Subject: Transformer for our medium-voltage drive cabinets

We build 4,160 V motor drives and need an open, dry-type, three-phase isolation transformer to hoist into our own cabinet. We expect to buy 150 a year. The cabinet supplies fans, fuses, interlocks and protection against touch.

The rating is 900 kVA at 60 Hz. It feeds twelve separate rectifier cells, four for each motor phase, at 630 V three-phase (within 2% off load) and 68.7 A each. The utility must see the current of a 24-pulse rectifier. Some sites run 5% high or low, and our fitter must be able to allow for that with hand tools and the supply off.

We need at least 6% impedance. The unit must survive all outputs shorted until our fuses clear. Insulation is a 220 °C system with 115 K average rise in 40 °C air, and 30 kV impulse. Losses may reach 18 kW. Overheated windings must open our 120 V, 0.5 A trip circuit.

As delivered, ready for a fork truck, it may be 1,200 mm long, 1,250 mm deep and 2,100 mm high, and weigh 2,000 kg. We lift it with four slings.

These faces are fixed:
- Floor bolts: four M12 at 946 x 190 mm.
- Air: our fans draw 1.1 m³/s lengthwise through a cross partition. Your unit must fill its opening, 1,020 mm between returned edges, with five M6 screws up each edge, 394 mm apart, the lowest 69 mm above the floor. The screws stand 221 mm in from one pair of floor bolts at the front edge and 173 mm at the rear; the opening's middle is 15 mm in front of the bolts' middle. We seal top and bottom.
- Cables: supply lugs for M10, cell lugs for M6, and a two-hole earth lug, 14.3 mm holes at 44.45 mm.

We are aiming at a price of USD 30,000 each.

---

## What the cells and the cabinet ask for

The line current is 900,000 / (√3 × 4,160) = 125 A. Twenty-four pulses from six-pulse cells need four groups of supplies 15° apart, so I aim at +22.5°, +7.5°, -7.5° and -22.5°, with three cells on each.

Two load cases size the structure:
- **Hoisting.** I allow 4,905 N on each of four eyes, which covers 4 × 4,905 / 9.81 = 2,000 kg. Two slings may end up with the whole weight, and slings that meet at one hook also pull the eyes inward. Before release eyes, rails, bolts and welds must be recalculated for both, with 2,000 × 9.81 / 2 = 9,810 N of lift an eye, and strengthened where they fall short.
- **All outputs shorted.** At an estimated 7.4% impedance, the line current is 124.9 / 0.074 = 1,690 A.

## Fitting three coils and twelve outputs

| Choice | Taken | Alternative | Why it loses |
|---|---|---|---|
| Coils | Axes horizontal, one above another | Upright, side by side | 2 × 493 + 459 = 1,445 mm in a row, over both the length and the depth allowed |
| Secondaries | Twelve discs along each coil | Twelve concentric layers | Twelve 11 mm ducts alone take 132 of the 177 mm between limb and mid-window |
| Phase shift | Extended delta | Zigzag | The nearest whole turns at 630 V, 22 + 3, shift by 6.3°, which puts the middle groups 12.6° apart |
| Conductor | Aluminium, about 285 kg | Copper of equal resistance | Twice the mass, 285 kg more to lift, and dearer by the kilogram |
| Supply setting | Bolted links at the star point | Off-load switch | A bought 5 kV switch, for a setting that is seldom changed |

Horizontal coils also lie along the fans' air.

## Making the angles with whole turns

A star-connected primary puts 2,402 V on each coil. With 156 turns that is 15.4 V a turn. Each disc is one unbroken strip with a delta part (a turns) and an extension (b turns). The line voltage is 15.4 × √(a² + 3b² + 3ab):
- 32 + 6 turns give 636 V at 22.8°.
- 11 + 18 turns give 632 V at 7.7°.

Three tabs a disc, on the first turn, the last turn and the one between the parts, are enough. Three jumpers close each column of three discs, and the free tabs feed one cell.

The primary continues to 164 turns, with taps at 148 and 156. Two copper links join like studs of the three phases. On the lowest studs they set 156 turns, one stud up 148 and two up 164, so the setting changes by 8 / 156 = 5.1% either way.

## A core of one strip width

The limb is 138 wide and 264 deep. At a stacking factor of 0.96 the net area is 350 cm², and the flux density is 15.4 / (4.44 × 60 × 0.035) = 1.65 T. One width means one slitting size for all five members. The coils are rounded rectangles to suit. The mitred joints step by 4 mm over five steps.

No bolt passes through the core. Five M16 studs at each end run above and below it and clamp the yoke between two steel angles. Disc springs, set to 7.7 kN a stud or 38.5 kN a yoke, follow the insulation as it settles. The clamp pads stand 1 mm higher in the middle, so that the centre joint is pressed too.

## Holding the coils against a short circuit

Folding wedges press primaries and discs separately, at about 3 kN on each flat. Four flats in each of two windows push the yokes apart with 8 × 3 = 24 kN. Shared evenly, that is 8 kN on each of three pairs of tie plates; I allow 15 kN on the centre pair. At a tie's window 24 x 5 mm is left, so the stress is 7,500 / 120 = 63 MPa in S235 from the wedges alone. The end thrust of a short circuit comes on top, and is greatest on the 148 tap, with 16 turns idle at one end. It has still to be calculated, and ties, pegs and wedges strengthened to suit. Thrust blocks carry the pull from the angles to the yokes' backs. The outer flats of the top and bottom coils face no window, so slotted combs hold the wedges there.

## Getting air through, and knowing when it fails

Red laminate sheets close the partition round the coils. Air then passes through 10 and 25 mm gaps between discs and through ducts along the primary. It warms by 15,800 / (1.1 × 1.13 × 1,005) = 13 K.

A 150 °C switch sits in a glass tube between the third and fourth primary layers of each coil. The three are in series, so any one opens the trip circuit.

Between primary and discs there is 26 mm with a 4 mm glass tube in it. Line studs stand on 152 mm epoxy standoffs.

## Pieces, materials and processes at 150 a year

| Pieces | Material | Process and what it asks |
|---|---|---|
| Uprights, feet, rail ends | S235 | Sawn stock sections, drilled; straight cuts, square or mitred |
| Top rails, brackets | S235 | Laser cut and folded; one thickness each |
| Tie plates | S235 | Laser cut, flat |
| Limbs, yokes | Grain-oriented steel, 0.3 mm | Sheared and stacked |
| Primaries, discs | Aluminium, aramid paper | Wound, varnished |
| Tabs | Aluminium 1350, tinned | Laser cut, bent, cold welded to the strip |
| Tubes, switch pockets | Glass fibre | Wound on mandrels |
| Sticks, disc spacers, edge angles | Pultruded GRP | Sawn; constant section |
| Barrier, tap board, phase sheets | GPO-3 | Routed from sheet; no moulds |
| Wedges, pads, blocks | GPO-3 | Sawn or routed, fitted on assembly |
| Standoffs | Epoxy, brass inserts | Cast round the inserts |
| Links | Copper, tinned | Rod bent, ends flattened |
| Transport timbers, runners | Pine, grade C24 | Sawn, drilled |

Eye nuts, disc springs, lugs, thermal switches, terminal strip, sleeves and fasteners are bought.

## Order of assembly

1. Wind each coil from the inner tube outward. Weld and tape each tab as its turn comes.
2. Weld pegs, feet and spacer tubes to the uprights; paint.
3. Stack the far yoke and limbs, fit the tie plates, close the far clamp and band the limbs.
4. Slide on and wedge the coils, with phase sheets and blocks between them.
5. Lace in the near yoke and close its clamp. Drive the primary wedges, then the disc wedges.
6. Fit rails and, before the near clamp's last turn, the earth strip. Dry, drive the wedges again, varnish, bake and reset the clamp nuts.
7. Screw the runners under the timbers and fit this pallet, then barrier, terminals, leads, links, jumpers and switches. Test.

## Check against the brief

The model doesn't yet have a trip for any disc that overheats, or lifting parts recalculated and strengthened for two slings and inward pull.

| Target | Verdict |
|---|---|
| 630 V within 2% | Met by ratio: 632 and 636 V |
| 68.7 A a cell | To be tested in the heat run; at most 68.7 / 32.1 = 2.1 A/mm² in the discs |
| 24-pulse current | To be tested; groups lie 15.1°, 15.4° and 15.1° apart |
| Supply 5% high or low, hand tools | Met: 3,947 to 4,373 V; four cover screws, then M10 nuts |
| Impedance 6% or more | To be tested; estimate 7.4% |
| All outputs shorted | To be tested; estimate 56 MPa in the outer primary layer, against 70 MPa proof stress; end thrust not yet calculated |
| 30 kV impulse | To be tested |
| 220 °C system, 115 K rise | To be tested; GPO-3 is commonly rated below 220 °C, so where it touches the coils it needs approval within such a system, or a higher-rated laminate in its place |
| Losses up to 18 kW | To be tested; estimate 15.8 kW |
| Trip contact | Rating met, 2.5 A at 250 V; opening temperature to be tested and the switch chosen to suit, as windings allowed 40 + 115 = 155 °C could open one of 150 °C at full load; missed for a disc that overheats alone |
| 1,200 x 1,250 x 2,100 mm | Met: 1,080 x 1,017 x 1,980 mm over bolts, barrier and eyes, on its pallet |
| 2,000 kg | To be tested: 1,862 kg is specified, from a sum by groups (core 1,160, aluminium 285, steel 190, the rest 227, of which the runners are 12); the first unit is weighed, alone and on its pallet |
| Four-sling lift | Missed until eyes, rails, bolts and welds are calculated for two slings and inward pull; then to be proof-lifted. With 2,000 kg straight up, about 44 MPa in the rails on four slings, or 88 MPa on two |
| Fork truck | Met: between the two timbers forks would bear only on the edges of posts and feet, with 34 mm of overlap at one end, so three runners under the timbers make a pallet. From either end it has two openings, 356 mm wide and 89 mm high, and forks of 1,070 mm or longer bear on both timbers. With 2,000 kg, forks 320 mm and posts 100 mm from the middle, a timber bears 4,905 × (320 - 100) / 107,000 = 10 MPa, against a strength of 24 MPa |
| Floor, partition, lugs | Met: 14 mm holes at 946 x 190, 1,017 mm over the edge nuts for 1,020 mm, five M6 an edge 394 mm apart from 69 mm up, 221 and 173 mm in from the bolts, middle 15 mm forward, M10 and M6 studs, two-hole pad |
| USD 30,000 | Not costed; aluminium, one core width, bolted links and routed sheet serve it |

Known trade-offs and open points:
- At each end of a window, the air of both coils has two slots of 23.5 x 328 mm, 15,400 mm² together. The duct mouths behind them are larger, so the slots throttle the flow. Whether 1.1 m³/s gets through isn't shown: I must work out the pressure drop, ask the buyer what the fans can overcome, and widen the slots if it is too much.
- The discs have no temperature switch of their own. I rely on their running no hotter than the primary, which the heat run must show. One overloaded cell heats its own discs far more than the primary, so before release the trip circuit must be made to open for any disc that overheats. Where a switch can sit on each of the 36 discs, and how its 120 V wires are insulated from the cells' voltage, has still to be worked out.
- A 50 N push on a tab gives 77 MPa against 95 MPa, so fitters must support the tabs when they tighten nuts.

design.py (build123d, millimetres) builds the pieces and their assembly, and ends with product, the parts list, where each made piece names the folder of its shop programs. Its other words: bodies: what moves as one, the first standing still; joins: how the copies of a body hold; joints: a tree, each at 0 in the pose drawn; after: joints that move first; order: each copy with the way it comes from, and how far; show: about six seconds of the product at work; comes_out: pulls right out; part_of: the larger machine; yearly: how many are made in a year; spec: the ratings, loads, sizes and flows of such a product; tools: tool points with their payload; harnesses: wires and cables with their ends, holds and runs, cut to length. Part 1 of 3:

FILE: design.py
"""Open dry-type drive isolation transformer: 900 kVA, 4160 V star to twelve extended deltas of 630 V.

x runs along the coils and the terminals face -y. The near end (-x) carries the line terminals.
"""
from math import asin, cos, radians, sin, tan

from build123d import *


SIDES = (-1, 1)
CLEAR = {3: 3.4, 4: 4.5, 6: 6.6, 10: 11, 12: 14, 16: 17.5, 20: 22}  # clearance holes by thread
PITCH = {3: 0.5, 4: 0.7, 6: 1, 10: 1.5}  # of tapped holes
DRILL_POINT = 118

# Skids and feet
SKID, SKID_L, SKID_R = 89, 980, 4
SKID_AT = ((-482, -20), (450, -20))
RUNNER_Y, RUNNER_SINK, RUNNER_SINK_D = (-465, -20, 425), 60, 30  # under the skids; forks enter between them from either end
RUNNER_X, RUNNER_L = (SKID_AT[0][0] + SKID_AT[1][0]) / 2, SKID_AT[1][0] - SKID_AT[0][0] + SKID
SKID_PILOT, SKID_PILOT_DEPTH = 8, 75
FOOT_W, FOOT_Y, FOOT_T = 101.6, 330, 9.5
FOOT_GAP = 6  # each upright has a foot of its own, so that the clamp can close and come apart
ANCHOR_OFF, ANCHOR_Y = -16, 95  # fixing holes inside the uprights, from the middle of a pair of feet
BASE_Z = 2 * SKID + FOOT_T  # runners and skids lie under the feet

# Uprights
FRAME_X, TOP_Z = 524, 1889
ANGLE_W, ANGLE_D, ANGLE_T = 152.4, 101.6, 9.5  # L6 x 4 x 3/8 with square root and toes
CLAMP_Y = 140
FACE_Y = CLAMP_Y + ANGLE_T
FLANGE_X = FRAME_X - ANGLE_T
FOOT_X = FRAME_X - FOOT_W / 2
LOW_STUD_Z, HIGH_STUD_Z, STUD_L, STUD_TIP_Y = 408.5, 1627, 380, -180
STUDS = [(x, LOW_STUD_Z) for x in (390, 442, 494)] + [(x, HIGH_STUD_Z) for x in (416, 475)]
CLAMP_SPRINGS = (16.3, 31.5, 18.4)  # five nested pairs of disc springs under each rear nut, drawn down from 21 to give 7.7 kN
SPACER_D, SPACER_BORE, SPACER_L = 25.4, 16.4, 2 * CLAMP_Y - 8  # well short of the front upright, so that the studs squeeze only the yoke
SPACER_DROP = (SPACER_BORE - 16) / 2  # the tubes lie on their studs; the outer one stands up to 1 off on the root fillet, which its weld fills
EARTH_X, EARTH_Z, EARTH_LABEL_Z, EARTH_LABEL_D = 417, 240.5, 283, 19
NEMA_PITCH, NEMA_HOLE = 44.45, 14.3  # NEMA two-hole earth pad on the far rear upright

# Top rails
RAIL_W, RAIL_H, RAIL_T, RAIL_BEND, RAIL_END_H = 101.6, 40, 6, 7.5, 64
RAIL_END_T, SHIM_W = 12, 74  # the end plates are mitred and the shims narrow, to clear a rolled angle's root fillet of R13
SHIM_T, SHIM_R = 1, 2  # shims are picked from 0.5 to 1.5, to the gap that the clamped core leaves
RAIL_X, RAIL_Y = FLANGE_X - SHIM_T - RAIL_END_T, CLAMP_Y - RAIL_W / 2
SIDE_BOLT_Z = 1846
EYE_X, EYE_Y, EYE_TURNS = 473, 78, (-52, 72, -47, -47)
EYE_R, EYE_BAR, EYE_H, EYE_LEAN, EYE_LEG, EYE_BOSS_D, EYE_BOSS_H = 27, 15, 87, 21, 31, 38, 21
RAIL_PAD_L, RAIL_PAD_W, RAIL_PAD_T = 2 * (RAIL_X - EYE_X), 60, 6
BOND_X, BOND_Y = -361, -25  # bonding bolts, from a rail's middle; the front one earths the core, the rear one is spare

# Core: one width of grain-oriented strip, 350 cm2 net at 1.65 T
LIMB_W, STACK_Y, LAMINATION, STACKING = 138, 132, 0.3, 0.96
STEP_LAP, STEP_LAPS = 4, 5  # each layer of sheets lies one step along from the last, so that all six joints overlap
SHEET_SHIFTS = [(k - STEP_LAPS // 2) * STEP_LAP for k in range(STEP_LAPS)]
BOOKS = 2 * SHEET_SHIFTS  # the steps repeat 169 times through the stack; like sheets are drawn gathered in ten books
CORE_Z, LIMB_PITCH, YOKE_X, COIL_X = 996, 493, 418, 323
COIL_Z = [CORE_Z + k * LIMB_PITCH for k in (-1, 0, 1)]
WINDOW_Z = [CORE_Z + s * LIMB_PITCH / 2 for s in SIDES]
WINDOW_X, BACK_X, CORE_H = YOKE_X - LIMB_W / 2, YOKE_X + LIMB_W / 2, 2 * LIMB_PITCH + LIMB_W
GUIDE_HOLE, GUIDE_PITCH = 8, 500  # for the stacking table's pins
TIE_W, TIE_T, TIE_L, TIE_R = 60, 5, 970, 3
PEG_L, PEG_W, WELD_LAND = 30, 24, 6  # a peg bears on its outer face, and is fillet welded along the other three
PAD_W, PAD_T, TIE_GROOVE = 108, CLAMP_Y - STACK_Y, TIE_W + 1
CROWN = 1  # a pad's middle stands proud, and the studs bend the upright over it onto both ends; the upright is drawn straight
PAD_X, PAD_Y = BACK_X - PAD_W / 2, CLAMP_Y - CROWN
LINER_L, LINER_W, LINER_T = 2 * PAD_X - PAD_W - 1, 70, PAD_T - CROWN - TIE_T
EDGE_T, YOKE_BAND_W, YOKE_BAND_T, YOKE_BAND_PITCH, YOKE_BANDS = 1.5, 19, 1, 95, 4  # bands in each window
YOKE_BAND_Z = [(k - (YOKE_BANDS - 1) / 2) * YOKE_BAND_PITCH for k in range(YOKE_BANDS)]  # from a window's middle
BAND_GROOVE, PAD_GROOVE_DEPTH, CROWN_L = 22, 2.5, LIMB_PITCH + 2 * YOKE_BAND_Z[0]
THRUST_T, THRUST_W, THRUST_H, THRUST_Y = FLANGE_X - BACK_X - EDGE_T, 20, 100, 117  # just clear of the angle's root fillet
SEAT_L, SEAT_W, SEAT_T = 130, 262, 13
BAND_T, BAND_X = 1.5, 335
WRAP_T, WRAP_H, WRAP_LEG, WRAP_R = 1.5, 328, 24, 3
WRAP_X = WINDOW_X - YOKE_BAND_T - WRAP_T
PRESSURE_T, PRESSURE_W, PACKER_W, PACKER_SLOPE = 15, 50, 90, 5  # folding wedges, narrow so that the ducts stay open
PACKER_T = WRAP_X - COIL_X - PRESSURE_T
STRIP_W, STRIP_T, STRIP_X, STRIP_Y, STRIP_Z = 25, 0.6, -387, -30, 1499  # core earth strip
STRIP_H, STRIP_ASIDE, STRIP_REACH, STRIP_R = TOP_Z + STRIP_T - STRIP_Z, BOND_X - STRIP_X, RAIL_Y - BOND_Y + STRIP_Y, 1
STRIP_KNEES = (70, 20)  # before the bolt

# Coils: every layer is a rounded rectangle about the same four centres, given by its corner radius
CENTRE_Y, CENTRE_Z = 108, 32
BORE_R, WALL, DUCT = 68, 4, 11
BUILDS = (4.5, 10, 4.5)  # one, two and one layer of the primary, thin and close under the discs for a low impedance
COLLAR_L, COLLAR_GAPS = 35, (56, 24, 152)  # split rings, open where the leads come out
LAYER_X = COIL_X - COLLAR_L
FORMER_X = COIL_X - 3  # tubes and sticks stop short of the collars, so that the end wedges press only the windings
DUCT_R = [BORE_R + WALL + k * DUCT + sum(BUILDS[:k]) for k in range(len(BUILDS))]
LAYER_R = [r + DUCT for r in DUCT_R]
OUTER_TUBE_R = LAYER_R[-1] + BUILDS[-1]
STICK_W, STICK_H, STICK_R = 9.5, 10.9, 2
STICK_ANGLES, STICK_FLATS = (24, 70), (-72, 0, 72)  # on all four flats the sticks of the three ducts stand in line
CROSSOVER_ANGLES = (35, 59)  # between two sticks
SQUARE, SQUARE_T, SQUARE_R = 22.2, 3, 4
SQUARE_ANGLES = (8, 30, 52, 74)
DISC_BORE_R = 150.4
COIL_TOP = CENTRE_Z + DISC_BORE_R  # over the square sticks
DISC_W, DISC_GAP, GROUP_GAP, FIRST_DISC_X = 36, 10, 25, -280
DISC_GAPS = (DISC_GAP, DISC_GAP, DISC_GAP, GROUP_GAP) * 3
DISC_FACE = [FIRST_DISC_X + (k + 1) * DISC_W + sum(DISC_GAPS[:k]) for k in range(len(DISC_GAPS))]
BONE_H, BONE_L, BONE_WAIST, BONE_LAND, BONE_R = 16, 540, 2, 3, 1
BONE_REACH = ((312, 295), (312, 295), (312, 240))  # front ends of the lower and upper spacers, by coil
FLAG_W, FLAG_T, FLAG_PLAY = 45, 0.5, 0.5  # aramid paper under each welded turn of a disc; the last stands out across the gap
COMB_Y, COMB_T, HORN_H, INNER_HORN_L, OUTER_HORN_L = STICK_FLATS[1:], 32, 25, 22, 30
COMB_WEDGE_W, COMB_WEDGE_T, COMB_WEDGE_H = 40, 6, 46  # a folding pair in each of a comb's openings
RELIEF_R, RELIEF_OFF = 5.5, 3.5  # the cutter runs into a comb's inside corners
FACE_WEDGE_W, STEP_WEDGE_W, STEP_WEDGE_Y, WEDGE_NOSE = 25, 25, STICK_FLATS[-1], 30
FACE_WEDGE_T, STEP_WEDGE_T = CENTRE_Y + BORE_R - PAD_Y - BAND_T, CENTRE_Z + BORE_R - LIMB_W / 2 - BAND_T
FACE_WEDGE_SUNK = 40  # into the coil's near end, to leave room for the lead guard
PHASE_T, PHASE_Y, PHASE_END, PHASE_R = 2, 250, 302, 4
BLOCK_Y, BLOCK_R, BAR_H = 108, 8, 22
SADDLE_T = COIL_X - DISC_FACE[-1]
BLOCK_H = (LIMB_PITCH - PHASE_T) / 2 - COIL_TOP + 0.2
GUARD_L, GUARD_H, GUARD_LAP = 130, 156, FACE_WEDGE_SUNK - 2  # it laps into the inner tube

# Windings
LINE_VOLTS, LINE_AMPS, CELL_AMPS, DELTA_AMPS, HZ = 4160, 124.9, 68.7, 39.7, 60
RATED_TURNS, TAP_TURNS = 156, 8  # 15.4 V a turn; the impedance is 7.4%
STRANDS, STRAND_W, WIRE_T, WIRE_PAPER = 2, 6.6, 4, 0.5  # side by side in one paper cover; corners R1, proof stress 70 MPa or more
WIRE_W = STRANDS * STRAND_W
PRIMARY_TURNS, TURN_PITCH = RATED_TURNS + TAP_TURNS, WIRE_W + WIRE_PAPER
LINE_EXIT, TAP_EXITS = 15, {RATED_TURNS: -62, RATED_TURNS - TAP_TURNS: -22, PRIMARY_TURNS: 60}  # heights of the tails over the coil's axis, by turn
COIL_TAILS = [(LAYER_R[0], LINE_EXIT, 0), *[(LAYER_R[-1], up, PRIMARY_TURNS - turn) for turn, up in TAP_EXITS.items()]]  # layer, height, turns crossed
LEAD_UNDER = 3.5  # a sleeved lead's middle, under its layer
WIDE_TURNS, NARROW_TURNS = (32, 6), (11, 18)  # delta part and extension
DISC_TURNS = (WIDE_TURNS, NARROW_TURNS, NARROW_TURNS, WIDE_TURNS)  # discs 1 to 4 of a group: 636, 632, 632 and 636 V at +22.8, +7.7, -7.7 and -22.8 degrees
DISC_PAPER = 0.3  # lapped aramid, both sides together; the covered strip is as wide as the disc
DISC_STRIP_W, DISC_STRIP_T = DISC_W - DISC_PAPER, {WIDE_TURNS: 0.9, NARROW_TURNS: 1.25}
RIM_BAND_TURNS, RIM_TAPE_T, RIM_TAPE_PULL = 6, 0.25, 200  # resin-filled glass tape round each disc, over its last turn and finish tab
TURN_VOLTS = LINE_VOLTS / 3 ** 0.5 / RATED_TURNS

# Secondary terminals
TAB_W, TAB_T, TAB_HOLE_R, TAB_END, TAB_HOLE, TAB_CORNER = 25, 3, 257, 10, 6.4, 4
TAB_FOOT, TAB_BEND = 36, 3  # half hard (H14); the foot is cold pressure welded across one turn, and the bend lies outside the disc
TAB_REACH = {"Start tab": 105, "Inner shift tab": 99, "Middle shift tab": 89, "Outer shift tab": 78, "Rim shift tab": 68, "Finish tab": 61}  # turn to hole
DISC_TABS = [("Finish tab", f"{shift} shift tab", "Start tab") for shift in ("Rim", "Middle", "Outer", "Inner")]  # of discs 1 to 4, from the top
TAB_TURNS = [(sum(turns), turns[k > 1], 1) for k, turns in enumerate(DISC_TURNS)]  # the turns on which those tabs lie
FOOT_PAD_T = 1  # tape over a foot; it tapers out to the flag's width, as a ramp for the next turn
LASH_AT, LASH_W, LASH_T = -61, 6, 1  # from the hole: a riser is packed and lashed at the rim, and the tape's ends are wound in
LASHED = [name for name in TAB_REACH if name != "Finish tab"]
DELTA_ROWS = ((1, 2), (1, 2), (0, 1), (0, 1))  # the delta part is wound first on discs 1 and 2, the extension on discs 3 and 4
ROW_PITCH, ROW_SHIFT = 70, (14, -5, 37)  # six staggered rows round the front of each coil
SLEEVE_T, SLEEVE_TO = 0.5, -13
JUMPER_D, JUMPER_LUG = 9, dict(hole=6.4, wide=13, thick=2, reach=29, tube=8, barrel=13)
LEAD_MM2, LEAD_LUG = 51, dict(hole=10.5, wide=25, thick=5, reach=62, tube=16, barrel=38, bore=9.8)  # barrel to DIN 46329, for 50 mm2
LEAD_ROUND, LUG_MOUTH = 8.1, 5  # a tail's end as it is pressed round; the length of barrel behind the last crimp
LANE_X, LANE_Y, TIE_X, TIE_Y = 29, -317, 22, -299  # jumpers run beside the tabs and are tied between the coils

# Barrier
BARRIER_X, BARRIER_T = -295, 6  # fillers lie on the near side of this plane, panels on the far side
FILLER_X, PANEL_X = BARRIER_X - BARRIER_T, BARRIER_X + BARRIER_T
BLOCK_T, CHOCK_T = COIL_X + BARRIER_X, FIRST_DISC_X - PANEL_X  # with a baffle they pack the first disc to the pressure block
PANEL_IN, FRONT_Y, REAR_Y, FILLER_Y = 215, -515, 485, 332
COIL_PLAY = 2  # of the sheets round a coil
SCALLOP_R, BAFFLE_Y, BAFFLE_H = DISC_BORE_R + COIL_PLAY, PANEL_IN - COIL_PLAY, BLOCK_H + 35
RAIL_PLAY, NOTCH_R = 1.5, 3.5
LAP_Y = 299
LAP_Z = [z for d in (22, 66) for z in (BASE_Z + d, TOP_Z - d)]
STIFFENER, STIFFENER_T, STIFFENER_R, STIFFENER_Y, STIFFENER_BOLT_Y = 40, 5, 2, -522, -500
STIFFENER_Z = [247 + k * 394 for k in range(5)]
REAR_STIFFENER_Y, REAR_BOLT_Y = REAR_Y + FRONT_Y - STIFFENER_Y, REAR_Y + FRONT_Y - STIFFENER_BOLT_Y
RIVET_NUT_X, RIVET_NUT_HOLE = -268, 9
RIVET_NUT = dict(head=13, head_t=1.5, long=13.5, neck=7.2, neck_l=7, bulge=12, bulge_t=1.8)
BRACKET_T, BRACKET_LEG, BRACKET_BOLT = 4, 42, 29
BRACKET_SLOT = 11  # for setting the barrier to the coils
UPPER_BRACKET = dict(y=CLAMP_Y, z=1864, wide=32, long=67, hole=43)
LOWER_BRACKET = dict(y=FACE_Y, z=266, wide=25, long=135, hole=99)
CAP_T, CAP_H, CAP_IN, CAP_POCKET, CAP_POCKET_DEPTH = 8, 104, 60, 14, 5  # over the lower brackets' bolts

# Primary terminals and taps
PHASE_PITCH = 482
LINE_X, LINE_Z = -486, [595 + k * PHASE_PITCH for k in range(3)]
STANDOFF_D, LINE_STANDOFF_L, TAP_STANDOFF_L = 70, 152, 54
LINE_RIBS = dict(grooves=6, pitch=23, mouth=13, root=4, deep=8, crest=4.5)
TAP_RIBS = dict(grooves=4, pitch=12, mouth=7, root=3, deep=8, crest=2)
LINE_STUD_L, LINE_STUD_IN = 60, 15
FOOT_STUD = dict(d=10, long=25, socket=5, socket_depth=6)  # run into the upright from outside, before its standoff
INSERT_AF, INSERT_L, INSERT_NECK, INSERT_GROOVE, INSERT_R, INSERT_SINK = 17, 24, 15, 4, 2.5, 11
INSERT_TAPPED, INSERT_DRILLED, INSERT_POINT = 18.5, 21, 140  # blind, so that no resin reaches the thread
INSERT_D = 20  # just over the hexagon's corners
LINE_Y = -FACE_Y - LINE_STANDOFF_L
BOOT_D, BOOT_FROM, BOOT_TO = 20, 24, 74
BOOT_RIDGES, RIDGE_R = (38, 56), 1.5  # the crimps show through the boot
BOARD_Z, BOARD_H, BOARD_T, BOARD_FRONT, BOARD_BACK = 995, 1500, 10, -492, -355
BOARD_GAP, BOARD_SPACER_H, COVER_T = 12, 78, 3
BOARD_X = BARRIER_X - BOARD_GAP - BOARD_T
COVER_X = BOARD_X - TAP_STANDOFF_L - COVER_T
POST_Y, POST_Z = -445, [BOARD_Z + (k - 1.5) * (BOARD_H - BOARD_SPACER_H) / 3 for k in range(4)]
TAP_Y, NEUTRAL_Z, TAP_STEP = -455, 913, 76
LINK_D, LINK_R, LINK_OUT, LINK_FLAT, LINK_END = 10, 15, 53, 36, 11
LINK_KNEE, LINK_SLANT = (40, 21), 70
FLAT_T, FLAT_W, FLAT_RUN_OUT, FLAT_R = 0.4 * LINK_D, 1.96 * LINK_D, 1.2 * LINK_D, 1.5
LINK_SLEEVE_W, LINK_SLEEVE_T, LINK_SLEEVE_WALL = 30, 13, 1
NECK_FROM, NECK_L, LOOSE_FROM, LOOSE_TO = 7, 8, 73, 469  # the sleeve's shrunk neck from the knee, its loose length from the stud
COVER_SCREW = dict(d=10, long=16, head=20, high=6, slot=2.5)  # DIN 85
UNSCREW, COVER_TRAVEL = 14 * 360, 260

# Plates and thermal switches
PLATE_X, PLATE_Z, PLATE_W, PLATE_H, PLATE_T, LABEL_H, LABEL_T = -450, 1762, 132, 104, 0.5, 51, 0.25
PLATE_PINS = [(a * 62, b * 26) for a in SIDES for b in SIDES]
PLATE_R, PIN_D, PIN_HOLE = 1, 2.5, 3
CORNER, CORNER_LIP, CORNER_T, CORNER_L, CORNER_Z = 34, 13, 3, 315, (BASE_Z, 681, 1523)
NUT_NOTCH_R, NUT_NOTCH_AT = 20, (STUDS[2][0] - FRAME_X, LOW_STUD_Z - BASE_Z)  # clears the outer clamp nut
SWITCH_L, SWITCH_W, SWITCH_T, SWITCH_R, SWITCH_LEADS = 50, 12, 5, 2, (7, 3.5)
POCKET_W, POCKET_WALL, POCKET_R = 20, 2.8, 4
SWITCH_IN, SWITCH_Y = 90, -CENTRE_Y - DUCT_R[-1] - POCKET_WALL - SWITCH_T / 2  # from the pocket's far mouth, on its inner wall
WAYS, WAY_PITCH, WAY_UP, BLOCK_AT, BLOCK_SIZE, BLOCK_FIX = 6, 10, 6, (FRAME_X, -92, 1739), (62, 20, 14), 35
EARS_L, EARS_T, WAY_D, WELL_D, WELL_DEPTH = 78, 4, 4, 5, 3
MOUNT_W, MOUNT_T, MOUNT_H, MOUNT_REACH, MOUNT_TUNNEL = 10, 2.5, 7, 12, (5, 2)
MOUNT_Y, MOUNT_Z, TRIP_Z = -120, [579 + k * LIMB_PITCH / 2 for k in range(5)], 1854
CONDUIT = ((524, -188, 1718), (524, -208, 1519), (514, -182, 1219), (488, -195, 1089), (482, -206, 965))
CUFF_GAP, CUFF_L = 2, 22
TAILS, TAIL_SLEEVE_L = ((498, -216, 747), (528, -220, 739)), 44

# Standard parts by thread: across flats, head height, nut height; washers as bore, outside, thickness
HEX = {6: (10, 4, 5.2), 10: (16, 6.4, 8.4), 12: (18, 7.5, 10.8), 16: (24, 10, 14.8), 20: (30, 12.5, 18)}
WASHER = {10: (10.5, 20, 2), 12: (13, 24, 2.5), 16: (17, 30, 3), 20: (21, 37, 3)}
LARGE_WASHER = {10: (10.5, 30, 2.5), 20: (22, 60, 4)}
HEAVY_WASHER = (10.5, 25, 4)  # DIN 7349, M10
SPRING_WASHER = {10: (10.2, 18.1, 2.2), 12: (12.2, 21.1, 2.5)}
CONE_WASHER, CONE_RISE, CONE_LAND = {6: (6.4, 18, 1.5), 10: (10.5, 23, 2.5)}, 0.4, 1.5  # the rise is what is left of the cone when tight
THIN_NUT, TIP_CHAMFER, HEAD_CHAMFER, HEAD_LAND = 5, 0.6, 30, 0.95
NUT_FLANGE_D, NUT_FLANGE_T, FLANGE_HEAD_H, FLANGE_NUT_H = 14.2, 1.1, 6.6, 6  # DIN 6921 and DIN 6923, M6
BOLTS = {"Tab bolt": (6, 20), "Bolt M10": (10, 50), "Tap bolt": (10, 60), "Earth bolt": (12, 40), "Bolt M20": (20, 50), "Lifting bolt": (20, 55)}
FLANGE_BOLTS = {"Barrier bolt": 20, "Bracket bolt": 12}
NYLON_BOLT_L, BOND_BOLT_L = 20, 30
PAN_SCREWS = {"Block screw": dict(d=3, long=12, head=5.6, high=2.4), "Mount screw": dict(d=4, long=10, head=8, high=3.1)}
DRIVE_SCREW = dict(d=PIN_D, long=6, head=4.5, high=1.6)
COACH_SCREW_L, COACH_HEAD = 80, (19, 8)  # DIN 571

UP = (Align.CENTER, Align.CENTER, Align.MIN)
DOWN = (Align.CENTER, Align.CENTER, Align.MAX)
X, Y, Z = Vector(1, 0, 0), Vector(0, 1, 0), Vector(0, 0, 1)


# ---------------------------------------------------------------- shared features

def span(u0, u1, v0, v1):
    """A rectangle between two pairs of coordinates."""
    with BuildSketch(mode=Mode.PRIVATE) as s:
        with Locations(((u0 + u1) / 2, (v0 + v1) / 2)):
            Rectangle(abs(u1 - u0), abs(v1 - v0))
    return s.sketch


def oval(r):
    """The outline of the coil's layer with corner radius r."""
    with BuildSketch(mode=Mode.PRIVATE) as s:
        RectangleRounded(2 * (CENTRE_Y + r), 2 * (CENTRE_Z + r), r)
    return s.sketch


def block(x, y, z):
    with BuildPart() as p:
        Box(x, y, z)
    return p.part


def ring(bore, outside, thick):
    with BuildPart() as p:
        Cylinder(outside / 2, thick, align=UP)
        Hole(bore / 2)
    return p.part


# ---------------------------------------------------------------- skids and frame

def skid_pilots(end):
    x, y = SKID_AT[end > 0]
    return [(end * FOOT_X + ANCHOR_OFF - x, s * ANCHOR_Y - y, SKID / 2) for s in SIDES]


def skid(end):
    with BuildPart() as p:
        with BuildSketch(Plane.XZ):
            RectangleRounded(SKID, SKID, SKID_R)
        extrude(amount=SKID_L / 2, both=True)
        with Locations(skid_pilots(end)):
            Hole(SKID_PILOT / 2, SKID_PILOT_DEPTH)
            with Locations((0, 0, -SKID_PILOT_DEPTH)):
                Cone(0, SKID_PILOT / 2, SKID_PILOT / 2 / tan(radians(DRILL_POINT / 2)), align=DOWN, mode=Mode.SUBTRACT)
        with Locations([(0, y - SKID_AT[end > 0][1], 0) for y in RUNNER_Y]):
            Hole(SKID_PILOT / 2)
    return p.part


def make_near_skid():
    return skid(-1)


def make_far_skid():
    return skid(1)


def make_runner():
    """It crosses under both skids. The screws' heads are sunk into its underside."""
    with BuildPart() as p:
        with BuildSketch(Plane.YZ):
            RectangleRounded(SKID, SKID, SKID_R)
        extrude(amount=RUNNER_L / 2, both=True)
        with Locations([Plane((x - RUNNER_X, 0, -SKID / 2), X, -Z) for x, _ in SKID_AT]):
            CounterBoreHole(CLEAR[12] / 2, RUNNER_SINK_D / 2, RUNNER_SINK)
    return p.part


def make_foot():
    with BuildPart() as p:
        with BuildSketch():
            add(span(-FOOT_W / 2, FOOT_W / 2, FOOT_GAP / 2, FOOT_Y))
        extrude(amount=FOOT_T / 2, both=True)
        with Locations((ANCHOR_OFF, ANCHOR_Y)):
            Hole(CLEAR[12] / 2)
    return p.part


def upright_holes(end, side):
    """Holes of the long leg as (x, z, d) and of the short leg as (y, z, d), from the heel's lower end."""
    face = [(end * x, z, CLEAR[16]) for x, z in STUDS]
    flank = [(side * RAIL_Y, SIDE_BOLT_Z, CLEAR[20])]
    if end < 0:
        face += [(FILLER_X - LOWER_BRACKET["hole"], LOWER_BRACKET["z"], 6)]  # tapped M6
    if end < 0 and side < 0:
        face += [(LINE_X, z, 10) for z in LINE_Z]  # tapped M10
        face += [(PLATE_X + u, PLATE_Z + v, PIN_D) for u, v in PLATE_PINS]
    if end > 0 and side < 0:
        face += [(EARTH_X, EARTH_Z, CLEAR[12])]
        flank += [(BLOCK_AT[1] + s * BLOCK_FIX, BLOCK_AT[2], 3) for s in SIDES]  # tapped M3
        flank += [(MOUNT_Y, z, 4) for z in (*MOUNT_Z, TRIP_Z)]  # tapped M4
    if end > 0 and side > 0:
        face += [(EARTH_X, EARTH_Z + k * NEMA_PITCH, NEMA_HOLE) for k in range(2)]
    return ([(x - end * FRAME_X, z - BASE_Z, d) for x, z, d in face],
            [(y - side * FACE_Y, z - BASE_Z, d) for y, z, d in flank])


def upright(end, side):
    """A clamp angle: the long leg presses the yoke, the short one wraps its back."""
    face, flank = upright_holes(end, side)
    with BuildPart() as p:
        with BuildSketch():
            add(span(0, -end * ANGLE_W, 0, -side * ANGLE_T))
            add(span(0, -end * ANGLE_T, 0, -side * ANGLE_D))
        extrude(amount=TOP_Z - BASE_Z)
        for plane, holes in ((Plane.XZ, face), (Plane.YZ, flank)):
            with BuildSketch(plane):
                for u, v, d in holes:
                    with Locations((u, v)):
                        Circle(d / 2)
            extrude(amount=ANGLE_T, both=True, mode=Mode.SUBTRACT)
    return p.part


def make_near_front_upright():
    return upright(-1, -1)


def make_near_rear_upright():
    return upright(-1, 1)


def make_far_front_upright():
    return upright(1, -1)


def make_far_rear_upright():
    return upright(1, 1)


def make_tie_peg():
    return block(PEG_L, TIE_T, PEG_W)


def make_tie_plate():
    """Each window hooks over a peg's outer face, and clears its welds."""
    with BuildPart() as p:
        with BuildSketch():
            RectangleRounded(TIE_L, TIE_W, TIE_R)
            with GridLocations(2 * PAD_X - WELD_LAND, 1, 2, 1):
                RectangleRounded(PEG_L + WELD_LAND, PEG_W + 2 * WELD_LAND, TIE_R, mode=Mode.SUBTRACT)
        extrude(amount=TIE_T)
    return p.part


def make_stud_spacer():
    return ring(SPACER_BORE, SPACER_D, SPACER_L)


def top_rail(side):
    """A channel folded from plate, open downward."""
    with BuildPart() as p:
        with BuildSketch(Plane.YZ) as s:
            add(span(-RAIL_W / 2, RAIL_W / 2, -RAIL_H, 0))
            add(span(RAIL_T - RAIL_W / 2, RAIL_W / 2 - RAIL_T, -RAIL_H, -RAIL_T), mode=Mode.SUBTRACT)
            fillet(s.vertices().group_by(Axis.Y)[1], RAIL_BEND)
            fillet(s.vertices().group_by(Axis.Y)[-1], RAIL_BEND + RAIL_T)
        extrude(amount=RAIL_X, both=True)
        with Locations([(e * EYE_X, side * (EYE_Y - RAIL_Y)) for e in SIDES]):
            Hole(CLEAR[20] / 2)
        with Locations((BOND_X, BOND_Y)):
            Hole(CLEAR[10] / 2)
        with BuildSketch(Plane.XZ):
            with Locations((FILLER_X - UPPER_BRACKET["hole"], UPPER_BRACKET["z"] - TOP_Z)):
                Circle(6 / 2)  # tapped M6
        extrude(amount=-side * RAIL_W / 2, mode=Mode.SUBTRACT)
    return p.part


def make_front_top_rail():
    return top_rail(-1)


def make_rear_top_rail():
    return top_rail(1)


def make_rail_end():
    """The wide face is welded to the rail, and the narrow one bears on the shim."""
    half, narrow = RAIL_W / 2, RAIL_W / 2 - RAIL_END_T
    with BuildPart() as p:
        with BuildSketch():
            Polygon((0, -half), (RAIL_END_T, -narrow), (RAIL_END_T, narrow), (0, half), align=None)
        extrude(amount=-RAIL_END_H)
        with Locations(Plane((0, 0, SIDE_BOLT_Z - TOP_Z), Y, X)):
            Hole(CLEAR[20] / 2)
    return p.part


def make_rail_pad():
    """Doubles the rail's web under a lifting bolt's head."""
    with BuildPart() as p:
        Box(RAIL_PAD_L, RAIL_PAD_W, RAIL_PAD_T, align=DOWN)
        with Locations((0, EYE_Y - RAIL_Y)):
            Hole(CLEAR[20] / 2)
    return p.part


def make_rail_shim():
    """It drops over the side bolt, between rail end and upright."""
    with BuildPart() as p:
        with BuildSketch() as s:
            add(span(-SHIM_W / 2, SHIM_W / 2, -RAIL_END_H, 0))
            SlotCenterPoint((0, -RAIL_END_H), (0, SIDE_BOLT_Z - TOP_Z), CLEAR[20], mode=Mode.SUBTRACT)
            levels = s.vertices().group_by(Axis.Y)
            fillet(levels[0] + levels[-1], SHIM_R)
        extrude(amount=SHIM_T)
    return p.part


def corner_guard(notched):
    with BuildPart() as p:
        with BuildSketch():
            add(span(CORNER_T - CORNER, CORNER_T, -CORNER_T, 0))
            add(span(0, CORNER_T, -CORNER_T, CORNER_LIP - CORNER_T))
        extrude(amount=CORNER_L)
        if notched:
            with BuildSketch(Plane.XZ):
                with Locations(NUT_NOTCH_AT):
                    Circle(NUT_NOTCH_R)
            extrude(amount=CORNER_T, mode=Mode.SUBTRACT)
    return p.part


def make_corner_guard():
    return corner_guard(False)


def make_notched_corner_guard():
    return corner_guard(True)


def make_rating_plate():
    with BuildPart() as p:
        with BuildSketch():
            RectangleRounded(PLATE_W, PLATE_H, PLATE_R)
            with Locations(PLATE_PINS):
                Circle(PIN_HOLE / 2, mode=Mode.SUBTRACT)
        extrude(amount=PLATE_T)
    return p.part


def make_warning_label():
    with BuildPart() as p:
        with BuildSketch():
            RectangleRounded(PLATE_W, LABEL_H, PLATE_R)
        extrude(amount=LABEL_T)
    return p.part


def make_earth_label():
    with BuildPart() as p:
        Cylinder(EARTH_LABEL_D / 2, LABEL_T, align=UP)
    return p.part


# ---------------------------------------------------------------- core

def lamination(corners, long, turn=0):
    """A mitred sheet with two guide holes; its tips are cropped to the core's outline."""
    with BuildSketch(mode=Mode.PRIVATE) as s:
        Polygon(*corners, align=None)
        with Locations(Rot(0, 0, turn)):
            Rectangle(long, 2 * LIMB_W, mode=Mode.INTERSECT)
            with GridLocations(GUIDE_PITCH, 1, 2, 1):
                Circle(GUIDE_HOLE / 2, mode=Mode.SUBTRACT)
    return s.sketch


def bottom_sheet(shift):
    h = LIMB_W / 2
    return lamination([(shift - BACK_X, -h), (shift + BACK_X, -h), (shift + WINDOW_X, h), (shift - WINDOW_X, h)], 2 * BACK_X)


def centre_sheet(shift):
    h = LIMB_W / 2
    point = [(WINDOW_X - shift, -h), (YOKE_X, shift), (WINDOW_X + shift, h)]
    return lamination(point + [(-x, -z) for x, z in point], 2 * BACK_X)


def top_sheet(shift):
    return Rot(0, 0, 180) * bottom_sheet(shift)


def yoke_sheet(shift):
    h = LIMB_W / 2
    corners = [(h, -LIMB_PITCH - h), (h, LIMB_PITCH + h), (-h, LIMB_PITCH - h), (-h, h), (0, 0), (-h, -h), (-h, h - LIMB_PITCH)]
    return lamination([(x, z + shift) for x, z in corners], CORE_H, 90)


def stacked(sheet):
    """A step-lapped stack; sheet(shift) gives the outline of one step."""
    book = 2 * STACK_Y / len(BOOKS)
    with BuildPart() as p:
        for k, shift in enumerate(BOOKS):
            with BuildSketch(Plane.XZ.offset(k * book - STACK_Y)):
                add(sheet(shift))
            extrude(amount=book)
    return p.part


def make_bottom_limb():
    return stacked(bottom_sheet)


def make_centre_limb():
    return stacked(centre_sheet)


def make_top_limb():
    with BuildPart() as p:
        add(stacked(top_sheet))
        with Locations((STRIP_X, STRIP_Y, STRIP_Z - COIL_Z[2])):  # the earth strip lies between two sheets
            Box(STRIP_W, STRIP_T, LIMB_W, align=UP, mode=Mode.SUBTRACT)
    return p.part


def make_yoke():
    return stacked(yoke_sheet)


def make_clamp_pad():
    """The tie plates and the yoke's bands lie in its grooves. The upright presses on the lands at all three joints."""
    with BuildPart() as p:
        Box(PAD_W, CORE_H, PAD_T - CROWN, align=UP)
        Box(PAD_W, CROWN_L, PAD_T, align=UP)
        with Locations([(0, z - CORE_Z, LINER_T) for z in COIL_Z]):
            Box(PAD_W, TIE_GROOVE, PAD_T, align=UP, mode=Mode.SUBTRACT)
        with Locations([(0, z + up - CORE_Z, PAD_T) for z in WINDOW_Z for up in YOKE_BAND_Z]):
            Box(PAD_W, BAND_GROOVE, PAD_GROOVE_DEPTH, align=DOWN, mode=Mode.SUBTRACT)
    return p.part


def make_tie_liner():
    return block(LINER_L, LINER_T, LINER_W)


def make_limb_band():
    """Resin-filled glass tape over the whole limb, its liners and tie plates. It keeps the sheets tight, and covers the steel inside the coil."""
    quarter = [(PAD_Y, TIE_W / 2), (STACK_Y, LIMB_W / 2)]
    half = quarter + [(-y, z) for y, z in quarter[::-1]]
    with BuildPart() as p:
        with BuildSketch(Plane.YZ):
            bore = Polygon(*half, *[(-y, -z) for y, z in half], align=None)
            offset(amount=BAND_T)
            add(bore, mode=Mode.SUBTRACT)
        extrude(amount=BAND_X, both=True)
    return p.part


def make_yoke_band():
    """Resin-filled glass tape round the yoke, its pads and its edge sheet. It keeps the laminations tight between the clamp studs."""
    over_pad = CLAMP_Y - PAD_GROOVE_DEPTH
    half = [(LIMB_W / 2 + EDGE_T, STACK_Y), (LIMB_W / 2, over_pad), (LIMB_W / 2 - PAD_W, over_pad), (-LIMB_W / 2, STACK_Y)]
    with BuildPart() as p:
        with BuildSketch():
            bore = Polygon(*half, *[(x, -y) for x, y in half[::-1]], align=None)
            offset(amount=YOKE_BAND_T)
            add(bore, mode=Mode.SUBTRACT)
        extrude(amount=YOKE_BAND_W / 2, both=True)
    return p.part


def make_edge_sheet():
    return block(EDGE_T, 2 * STACK_Y, CORE_H)


def make_thrust_block():
    """Passes a tie plate's pull from the upright's short leg to the yoke's back."""
    return block(THRUST_T, THRUST_W, THRUST_H)


def make_core_seat():
    """It lies on the lower studs, under the bottom limb."""
    return block(SEAT_L, SEAT_W, SEAT_T)


def folding_wedge(wide, thick, high):
    """Its back lies on x = 0, and it grows thicker toward +y; thick holds at its middle."""
    rise = wide / 2 * tan(radians(PACKER_SLOPE))
    with BuildPart() as p:
        with BuildSketch():
            Polygon((0, -wide / 2), (thick - rise, -wide / 2), (thick + rise, wide / 2), (0, wide / 2), align=None)
        extrude(amount=high / 2, both=True)
    return p.part


def make_yoke_packer():
    """It is driven in from the rear, between yoke and pressure block, to clamp two primaries endwise by their collars."""
    return folding_wedge(PACKER_W, PACKER_T, WRAP_H)


def make_pressure_block():
    return folding_wedge(PRESSURE_W, PRESSURE_T, WRAP_H)


def make_yoke_wrap():
    """It lies on the yoke's bands, so that the air of the ducts passes between it and the coils' ends."""
    with BuildPart() as p:
        with BuildSketch() as outer:
            add(span(0, WRAP_LEG, -FACE_Y, FACE_Y))
            fillet(outer.vertices().group_by(Axis.X)[0], WRAP_R + WRAP_T)
        extrude(amount=WRAP_H / 2, both=True)
        with BuildSketch() as inner:
            add(span(WRAP_T, WRAP_LEG, WRAP_T - FACE_Y, FACE_Y - WRAP_T))
            fillet(inner.vertices().group_by(Axis.X)[0], WRAP_R)
        extrude(amount=WRAP_H / 2, both=True, mode=Mode.SUBTRACT)
    return p.part


def strip_outline(start, eye):
    """The earth strip's face: on the rail it steps aside to the bonding bolt, which stands at eye."""
    knees = ((0, start), (0, eye - STRIP_KNEES[0]), (STRIP_ASIDE, eye - STRIP_KNEES[1]), (STRIP_ASIDE, eye + STRIP_W / 2))
    with BuildSketch(mode=Mode.PRIVATE) as s:
        Polygon(*[(x + STRIP_W / 2, z) for x, z in knees], *[(x - STRIP_W / 2, z) for x, z in knees[::-1]], align=None)
    return s.sketch


def make_core_earth_strip():
    with BuildPart() as p:
        with BuildSketch(Plane.YZ) as side:
            add(span(-STRIP_T / 2, STRIP_T / 2, 0, STRIP_H))
            add(span(-STRIP_REACH - STRIP_W / 2, STRIP_T / 2, STRIP_H - STRIP_T, STRIP_H))
            fillet(side.vertices().sort_by_distance((STRIP_T / 2, STRIP_H, 0))[0], STRIP_R + STRIP_T)
            fillet(side.vertices().sort_by_distance((-STRIP_T / 2, STRIP_H - STRIP_T, 0))[0], STRIP_R)
        extrude(amount=STRIP_ASIDE + STRIP_W, both=True)
        with BuildSketch(Plane((0, 0, STRIP_H), X, -Z)):
            add(strip_outline(-STRIP_T, STRIP_REACH))
        extrude(amount=STRIP_H, mode=Mode.INTERSECT)
        with Locations((STRIP_ASIDE, -STRIP_REACH, STRIP_H)):
            Hole(CLEAR[10] / 2)
    return p.part


# ---------------------------------------------------------------- coils

def winding(r, build, half_length):
    with BuildPart() as p:
        with BuildSketch(Plane.YZ):
            add(oval(r + build))
            add(oval(r), mode=Mode.SUBTRACT)
        extrude(amount=half_length, both=True)
    return p.part


def make_inner_tube():
    return winding(BORE_R, WALL, FORMER_X)


def make_outer_tube():
    return winding(OUTER_TUBE_R, WALL, FORMER_X)


def tail_plane(r, up):
    """Where a tail passes the near face of the layer with bore r: z points out of the coil's end, x away from its axis."""
    straight = max(-CENTRE_Z, min(CENTRE_Z, up))
    angle = asin((up - straight) / r)
    out = Vector(0, -cos(angle), sin(angle))
    return Plane(Vector(-LAYER_X, -CENTRE_Y, straight) + out * r, out, -X)


def make_primary_winding():
    """One unbroken twin wire in four layers of 41 turns, which begins and ends at the near face.

    Tapered edge strips of aramid board square off each layer's helix, so that the collars bear all round.
    The wire climbs across the ducts at the back of the far end. Its two ends are folded out along the coil, in the duct under their layer;
    a length of the same wire is TIG welded to each tapped turn and taped, before that turn runs onto the coil.
    """
    with BuildPart() as p:
        for r, build in zip(LAYER_R, BUILDS):
            add(winding(r, build, LAYER_X))
        with BuildSketch(Plane.YZ.offset(LAYER_X)):
            leaves, lands = (X.rotate(Axis.Z, angle) for angle in CROSSOVER_ANGLES)
            with Locations((CENTRE_Y, CENTRE_Z)):
                for r in DUCT_R[1:]:
                    Polygon(leaves * (r - WIRE_T), leaves * r, lands * (r + DUCT + WIRE_T), lands * (r + DUCT), align=None)
        extrude(amount=-WIRE_W)
        for r, up, crossed in COIL_TAILS:
            with BuildSketch(tail_plane(r, up)):
                add(span(-WIRE_T - WIRE_PAPER, WIRE_PAPER, -WIRE_W / 2, WIRE_W / 2))
            extrude(amount=-(crossed + 1) * TURN_PITCH)
    return p.part


def collar(k):
    """Fills a layer group out to the coil's end, where the pressure blocks bear."""
    with BuildPart() as p:
        add(winding(LAYER_R[k], BUILDS[k], COLLAR_L / 2))
        with BuildSketch(Plane.YZ):
            add(span(0, -CENTRE_Y - OUTER_TUBE_R, -COLLAR_GAPS[k] / 2, COLLAR_GAPS[k] / 2))
        extrude(amount=COLLAR_L / 2, both=True, mode=Mode.SUBTRACT)
    return p.part


def make_inner_collar():
    return collar(0)


def make_middle_collar():
    return collar(1)


def make_outer_collar():
    return collar(2)


def build_of(k, turns):
    """The radial build of so many turns of disc k."""
    return turns * (DISC_STRIP_T[DISC_TURNS[k]] + DISC_PAPER)


def terminal(coil, disc, row):
    """The hole of a disc's tab (row 0 is the highest) beside the disc's far face, and the way the tab points. The turn under its foot places it."""
    k, arc = disc % 4, ROW_SHIFT[coil] + (1.5 + disc % 2 - 2 * row) * ROW_PITCH
    straight = max(-CENTRE_Z, min(CENTRE_Z, arc))
    angle = (arc - straight) / TAB_HOLE_R
    out = Vector(0, -cos(angle), sin(angle))
    r = DISC_BORE_R + FLAG_T + build_of(k, TAB_TURNS[k][row]) + TAB_REACH[DISC_TABS[k][row]]
    return Vector(DISC_FACE[disc] + TAB_BEND, -CENTRE_Y, COIL_Z[coil] + straight) + out * r, out


def wound_in(name):
    """What lies between a disc's turns at a tab whose hole is the origin: the padded foot, and the ends of the lashing."""
    root, top = -TAB_REACH[name], TAB_T + FOOT_PAD_T - TAB_REACH[name]
    with BuildPart() as p:
        with BuildSketch(Plane.XY.offset(-TAB_BEND)):
            Polygon((root, -FLAG_W / 2), (top, -TAB_W / 2 - FOOT_PAD_T), (top, TAB_W / 2 + FOOT_PAD_T), (root, FLAG_W / 2), align=None)
            if name in LASHED:
                add(span(LASH_AT, LASH_AT + LASH_T, -TAB_W / 2, TAB_W / 2))
        extrude(amount=TAB_BEND - TAB_FOOT - FOOT_PAD_T)
    return p.part


def secondary_disc(k, coil):
    """One unbroken paper-covered strip in a spiral, which runs downward at the front, with its paper flags and its rim band.

    The tabs lie on the first turn, between delta part and extension, and on the last turn. All that is wound after a tab climbs over it.
    """
    middle, turns, band = Vector(DISC_FACE[k] - DISC_W / 2, 0, COIL_Z[coil]), sum(DISC_TURNS[k]), RIM_BAND_TURNS * RIM_TAPE_T
    places = [Plane(hole - middle, out, X) for hole, out in (terminal(coil, k, row) for row in range(3))]
    with BuildPart() as p:
        with BuildSketch(Plane.YZ):
            add(oval(DISC_BORE_R + build_of(k, turns) + band))
            for name, turn, place in zip(DISC_TABS[k], TAB_TURNS[k], places):
                over = FOOT_PAD_T + build_of(k, turns - turn) + LASH_T * (name in LASHED) + band
                foot = place.from_local_coords((TAB_T / 2 - TAB_REACH[name], 0))
                with Locations(Plane((foot.Y, foot.Z), (place.x_dir.Y, place.x_dir.Z))):
                    RectangleRounded(TAB_T + 2 * over, TAB_W + 2 * over, over)
            make_hull()
            add(oval(DISC_BORE_R), mode=Mode.SUBTRACT)
        extrude(amount=DISC_W / 2, both=True)
        for name, place in zip(DISC_TABS[k], places):
            add(place * wound_in(name), mode=Mode.SUBTRACT)
        with BuildSketch(places[0].offset(-TAB_BEND)):
            under = -TAB_REACH["Finish tab"] - build_of(k, 1)
            add(span(under - FLAG_T, under, -FLAG_W / 2, FLAG_W / 2))
        extrude(amount=DISC_GAPS[k] - FLAG_PLAY)
    return p.part


def make_secondary_disc_1a():
    return secondary_disc(0, coil=0)


def make_secondary_disc_2a():
    return secondary_disc(1, coil=0)


def make_secondary_disc_3a():
    return secondary_disc(2, coil=0)


def make_secondary_disc_4a():
    return secondary_disc(3, coil=0)


def make_secondary_disc_1b():
    return secondary_disc(0, coil=1)


def make_secondary_disc_2b():
    return secondary_disc(1, coil=1)


def make_secondary_disc_3b():
    return secondary_disc(2, coil=1)


def make_secondary_disc_4b():
    return secondary_disc(3, coil=1)


def make_secondary_disc_1c():
    return secondary_disc(0, coil=2)


def make_secondary_disc_2c():
    return secondary_disc(1, coil=2)


def make_secondary_disc_3c():
    return secondary_disc(2, coil=2)


def make_secondary_disc_4c():
    return secondary_disc(3, coil=2)


def make_duct_stick():
    with BuildPart() as p:
        with BuildSketch(Plane.YZ):
            RectangleRounded(STICK_W, STICK_H, STICK_R, align=(Align.CENTER, Align.MIN))
        extrude(amount=FORMER_X, both=True)
    return p.part


def make_square_stick():
    with BuildPart() as p:
        with BuildSketch(Plane.YZ):
            with Locations((0, SQUARE / 2)):
                RectangleRounded(SQUARE, SQUARE, SQUARE_R)
                RectangleRounded(SQUARE - 2 * SQUARE_T, SQUARE - 2 * SQUARE_T, SQUARE_R - SQUARE_T, mode=Mode.SUBTRACT)
        extrude(amount=FORMER_X, both=True)
    return p.part


def make_coil_comb():
    """Two stand in for square sticks on the flat that lies in no window. The discs are wedged between the outer horns, the primary between the inner."""
    deep, wedges = OUTER_TUBE_R - BORE_R, 2 * COMB_WEDGE_T
    with BuildPart() as p:
        with BuildSketch(Plane.XZ) as s:
            add(span(-COIL_X - INNER_HORN_L, COIL_X + wedges + INNER_HORN_L, -deep, SQUARE))
            add(span(FIRST_DISC_X - OUTER_HORN_L, DISC_FACE[-1] + wedges + OUTER_HORN_L, 0, SQUARE + HORN_H))
            fillet(s.vertices().group_by(Axis.Y)[1].sort_by(Axis.X)[1:3], RELIEF_R)
            for x0, x1, floor, way in ((FIRST_DISC_X, DISC_FACE[-1] + wedges, SQUARE, 1), (-COIL_X, COIL_X + wedges, 0, -1)):
                add(span(x0, x1, floor, floor + way * deep), mode=Mode.SUBTRACT)
                with Locations([(x, floor + way * RELIEF_OFF) for x in (x0 + RELIEF_OFF, x1 - RELIEF_OFF)]):
                    Circle(RELIEF_R, mode=Mode.SUBTRACT)
        extrude(amount=COMB_T / 2, both=True)
    return p.part


def make_comb_wedge():
    return folding_wedge(COMB_WEDGE_W, COMB_WEDGE_T, COMB_WEDGE_H)


def make_switch_pocket():
    """A seamless glass tube, wound on a steel mandrel and as long as the sticks. It is the outer duct's front stick, and the thermal switch slides into it."""
    with BuildPart() as p:
        with BuildSketch(Plane.YZ):
            with Locations((0, STICK_H / 2)):
                RectangleRounded(POCKET_W, STICK_H, POCKET_R)
                RectangleRounded(POCKET_W - 2 * POCKET_WALL, STICK_H - 2 * POCKET_WALL, POCKET_R - POCKET_WALL, mode=Mode.SUBTRACT)
        extrude(amount=FORMER_X, both=True)
    return p.part


def dog_bone(long, short, turn):
    """A pultruded spacer with two hollow flanks."""
    with BuildPart() as p:
        with BuildSketch(Plane.XZ):
            with Locations(Rot(0, 0, turn)):
                RectangleRounded(long, short, BONE_R)
                for s in SIDES:
                    with Locations(Rot(0, 0, 90 + 90 * s)):
                        Polygon((BONE_LAND - long / 2, short / 2), (-long / 8, short / 2 - BONE_WAIST), (long / 8, short / 2 - BONE_WAIST),
                                (long / 2 - BONE_LAND, short / 2), align=None, mode=Mode.SUBTRACT)
        extrude(amount=-BONE_L)
    return p.part


def make_disc_spacer():
    return dog_bone(BONE_H, DISC_GAP, 90)


def make_group_spacer():
    return dog_bone(GROUP_GAP, BONE_H, 0)


def tab_side(name, end, cover=0):
    """A tab from its foot to end, seen on its edge and grown by cover. The origin is the bolt's hole."""
    under, over = -TAB_REACH[name] - cover, TAB_T - TAB_REACH[name] + cover
    with BuildSketch(mode=Mode.PRIVATE) as s:
        add(span(under, end, -cover, TAB_T + cover))
        add(span(under, over, -TAB_FOOT, TAB_T + cover))
        fillet(s.vertices().sort_by_distance((over, -cover, 0))[0], TAB_BEND - cover)
        fillet(s.vertices().sort_by_distance((under, TAB_T + cover, 0))[0], TAB_BEND + TAB_T + cover)
    return s.sketch

def tab(name):
    """The riser runs toward -x beside the disc's face, the foot toward -z into the disc."""
    with BuildPart() as p:
        with BuildSketch(Plane.XZ):
            add(tab_side(name, TAB_END))
        extrude(amount=TAB_W / 2, both=True)
        fillet(p.edges().filter_by(Axis.Z).group_by(Axis.X)[-1] + p.edges().filter_by(Axis.X).group_by(Axis.Z)[0], TAB_CORNER)
        Hole(TAB_HOLE / 2)
    return p.part


def make_start_tab():
    return tab("Start tab")


def make_inner_shift_tab():
    return tab("Inner shift tab")


def make_middle_shift_tab():
    return tab("Middle shift tab")


def make_outer_shift_tab():
    return tab("Outer shift tab")


def make_rim_shift_tab():
    return tab("Rim shift tab")


def make_finish_tab():
    return tab("Finish tab")


def make_tab_sleeve(name):
    """Tape covers riser, bend and foot, and leaves bare only the weld's face and the bolted end."""
    with BuildPart() as p:
        with BuildSketch(Plane.XZ):
            add(tab_side(name, SLEEVE_TO, SLEEVE_T))
        extrude(amount=TAB_W / 2 + SLEEVE_T, both=True)
        split(bisect_by=Plane.XY.offset(-TAB_BEND))
        if name in LASHED:
            with BuildSketch(Plane.YZ.offset(LASH_AT)):
                add(span(-TAB_W / 2 - LASH_T, TAB_W / 2 + LASH_T, -TAB_BEND, TAB_T + LASH_T))
            extrude(amount=LASH_W)
        add(wound_in(name))
        add(tab(name), mode=Mode.SUBTRACT)
    return p.part


def wedge(wide, thick, sunk=0):
    """It lies on z = 0 and is driven toward +x, between limb band and inner tube."""
    nose = thick / tan(radians(WEDGE_NOSE))
    with BuildPart() as p:
        with BuildSketch(Plane.XZ):
            Polygon((sunk - FORMER_X, 0), (FORMER_X, 0), (FORMER_X - nose, thick), (sunk - FORMER_X, thick), align=None)
        extrude(amount=wide / 2, both=True)
    return p.part


def make_face_wedge():
    return wedge(FACE_WEDGE_W, FACE_WEDGE_T, FACE_WEDGE_SUNK)


def make_step_wedge():
    return wedge(STEP_WEDGE_W, STEP_WEDGE_T)


def make_phase_sheet():
    with BuildPart() as p:
        with BuildSketch() as s:
            add(span(FIRST_DISC_X, PHASE_END, -PHASE_Y, PHASE_Y))
            add(span(-COIL_X, FIRST_DISC_X, -BAFFLE_Y, BAFFLE_Y))
            add(span(PHASE_END, COIL_X, -BLOCK_Y, BLOCK_Y))
            fillet(s.vertices(), PHASE_R)
        extrude(amount=PHASE_T / 2, both=True)
    return p.part


def make_end_block():
    """Carries one coil on the next at the near end; its bar lies on the phase sheet."""
    with BuildPart() as p:
        with BuildSketch(Plane.YZ) as s:
            add(span(-PHASE_Y, PHASE_Y, 0, BAR_H))
            add(span(-BLOCK_Y, BLOCK_Y, 0, BLOCK_H))
            fillet(s.vertices().group_by(Axis.Y)[1].sort_by(Axis.X)[1:3], BLOCK_R)
        extrude(amount=BLOCK_T)
    return p.part


def make_saddle_block():
    """A folding pair carries one coil on the next at the far end, and is driven in from the rear between pressure block and last disc to clamp the discs."""
    return folding_wedge(2 * BLOCK_Y, SADDLE_T / 2, BLOCK_H)


def make_disc_chock():
    return block(CHOCK_T, 2 * BLOCK_Y, BLOCK_H)


def make_air_baffle():
    """Closes the barrier between two coils."""
    to_axis = (LIMB_PITCH - PHASE_T) / 2
    with BuildPart() as p:
        with BuildSketch(Plane.YZ):
            add(span(-BAFFLE_Y, BAFFLE_Y, 0, BAFFLE_H))
            with Locations((0, to_axis)):
                add(oval(SCALLOP_R), mode=Mode.SUBTRACT)
        extrude(amount=BARRIER_T)
    return p.part


def make_lead_guard():
    return block(GUARD_L, WRAP_T, GUARD_H)


# ---------------------------------------------------------------- barrier

def bracket_bolt(b, side):
    return side * (b["y"] + BRACKET_BOLT), b["z"]
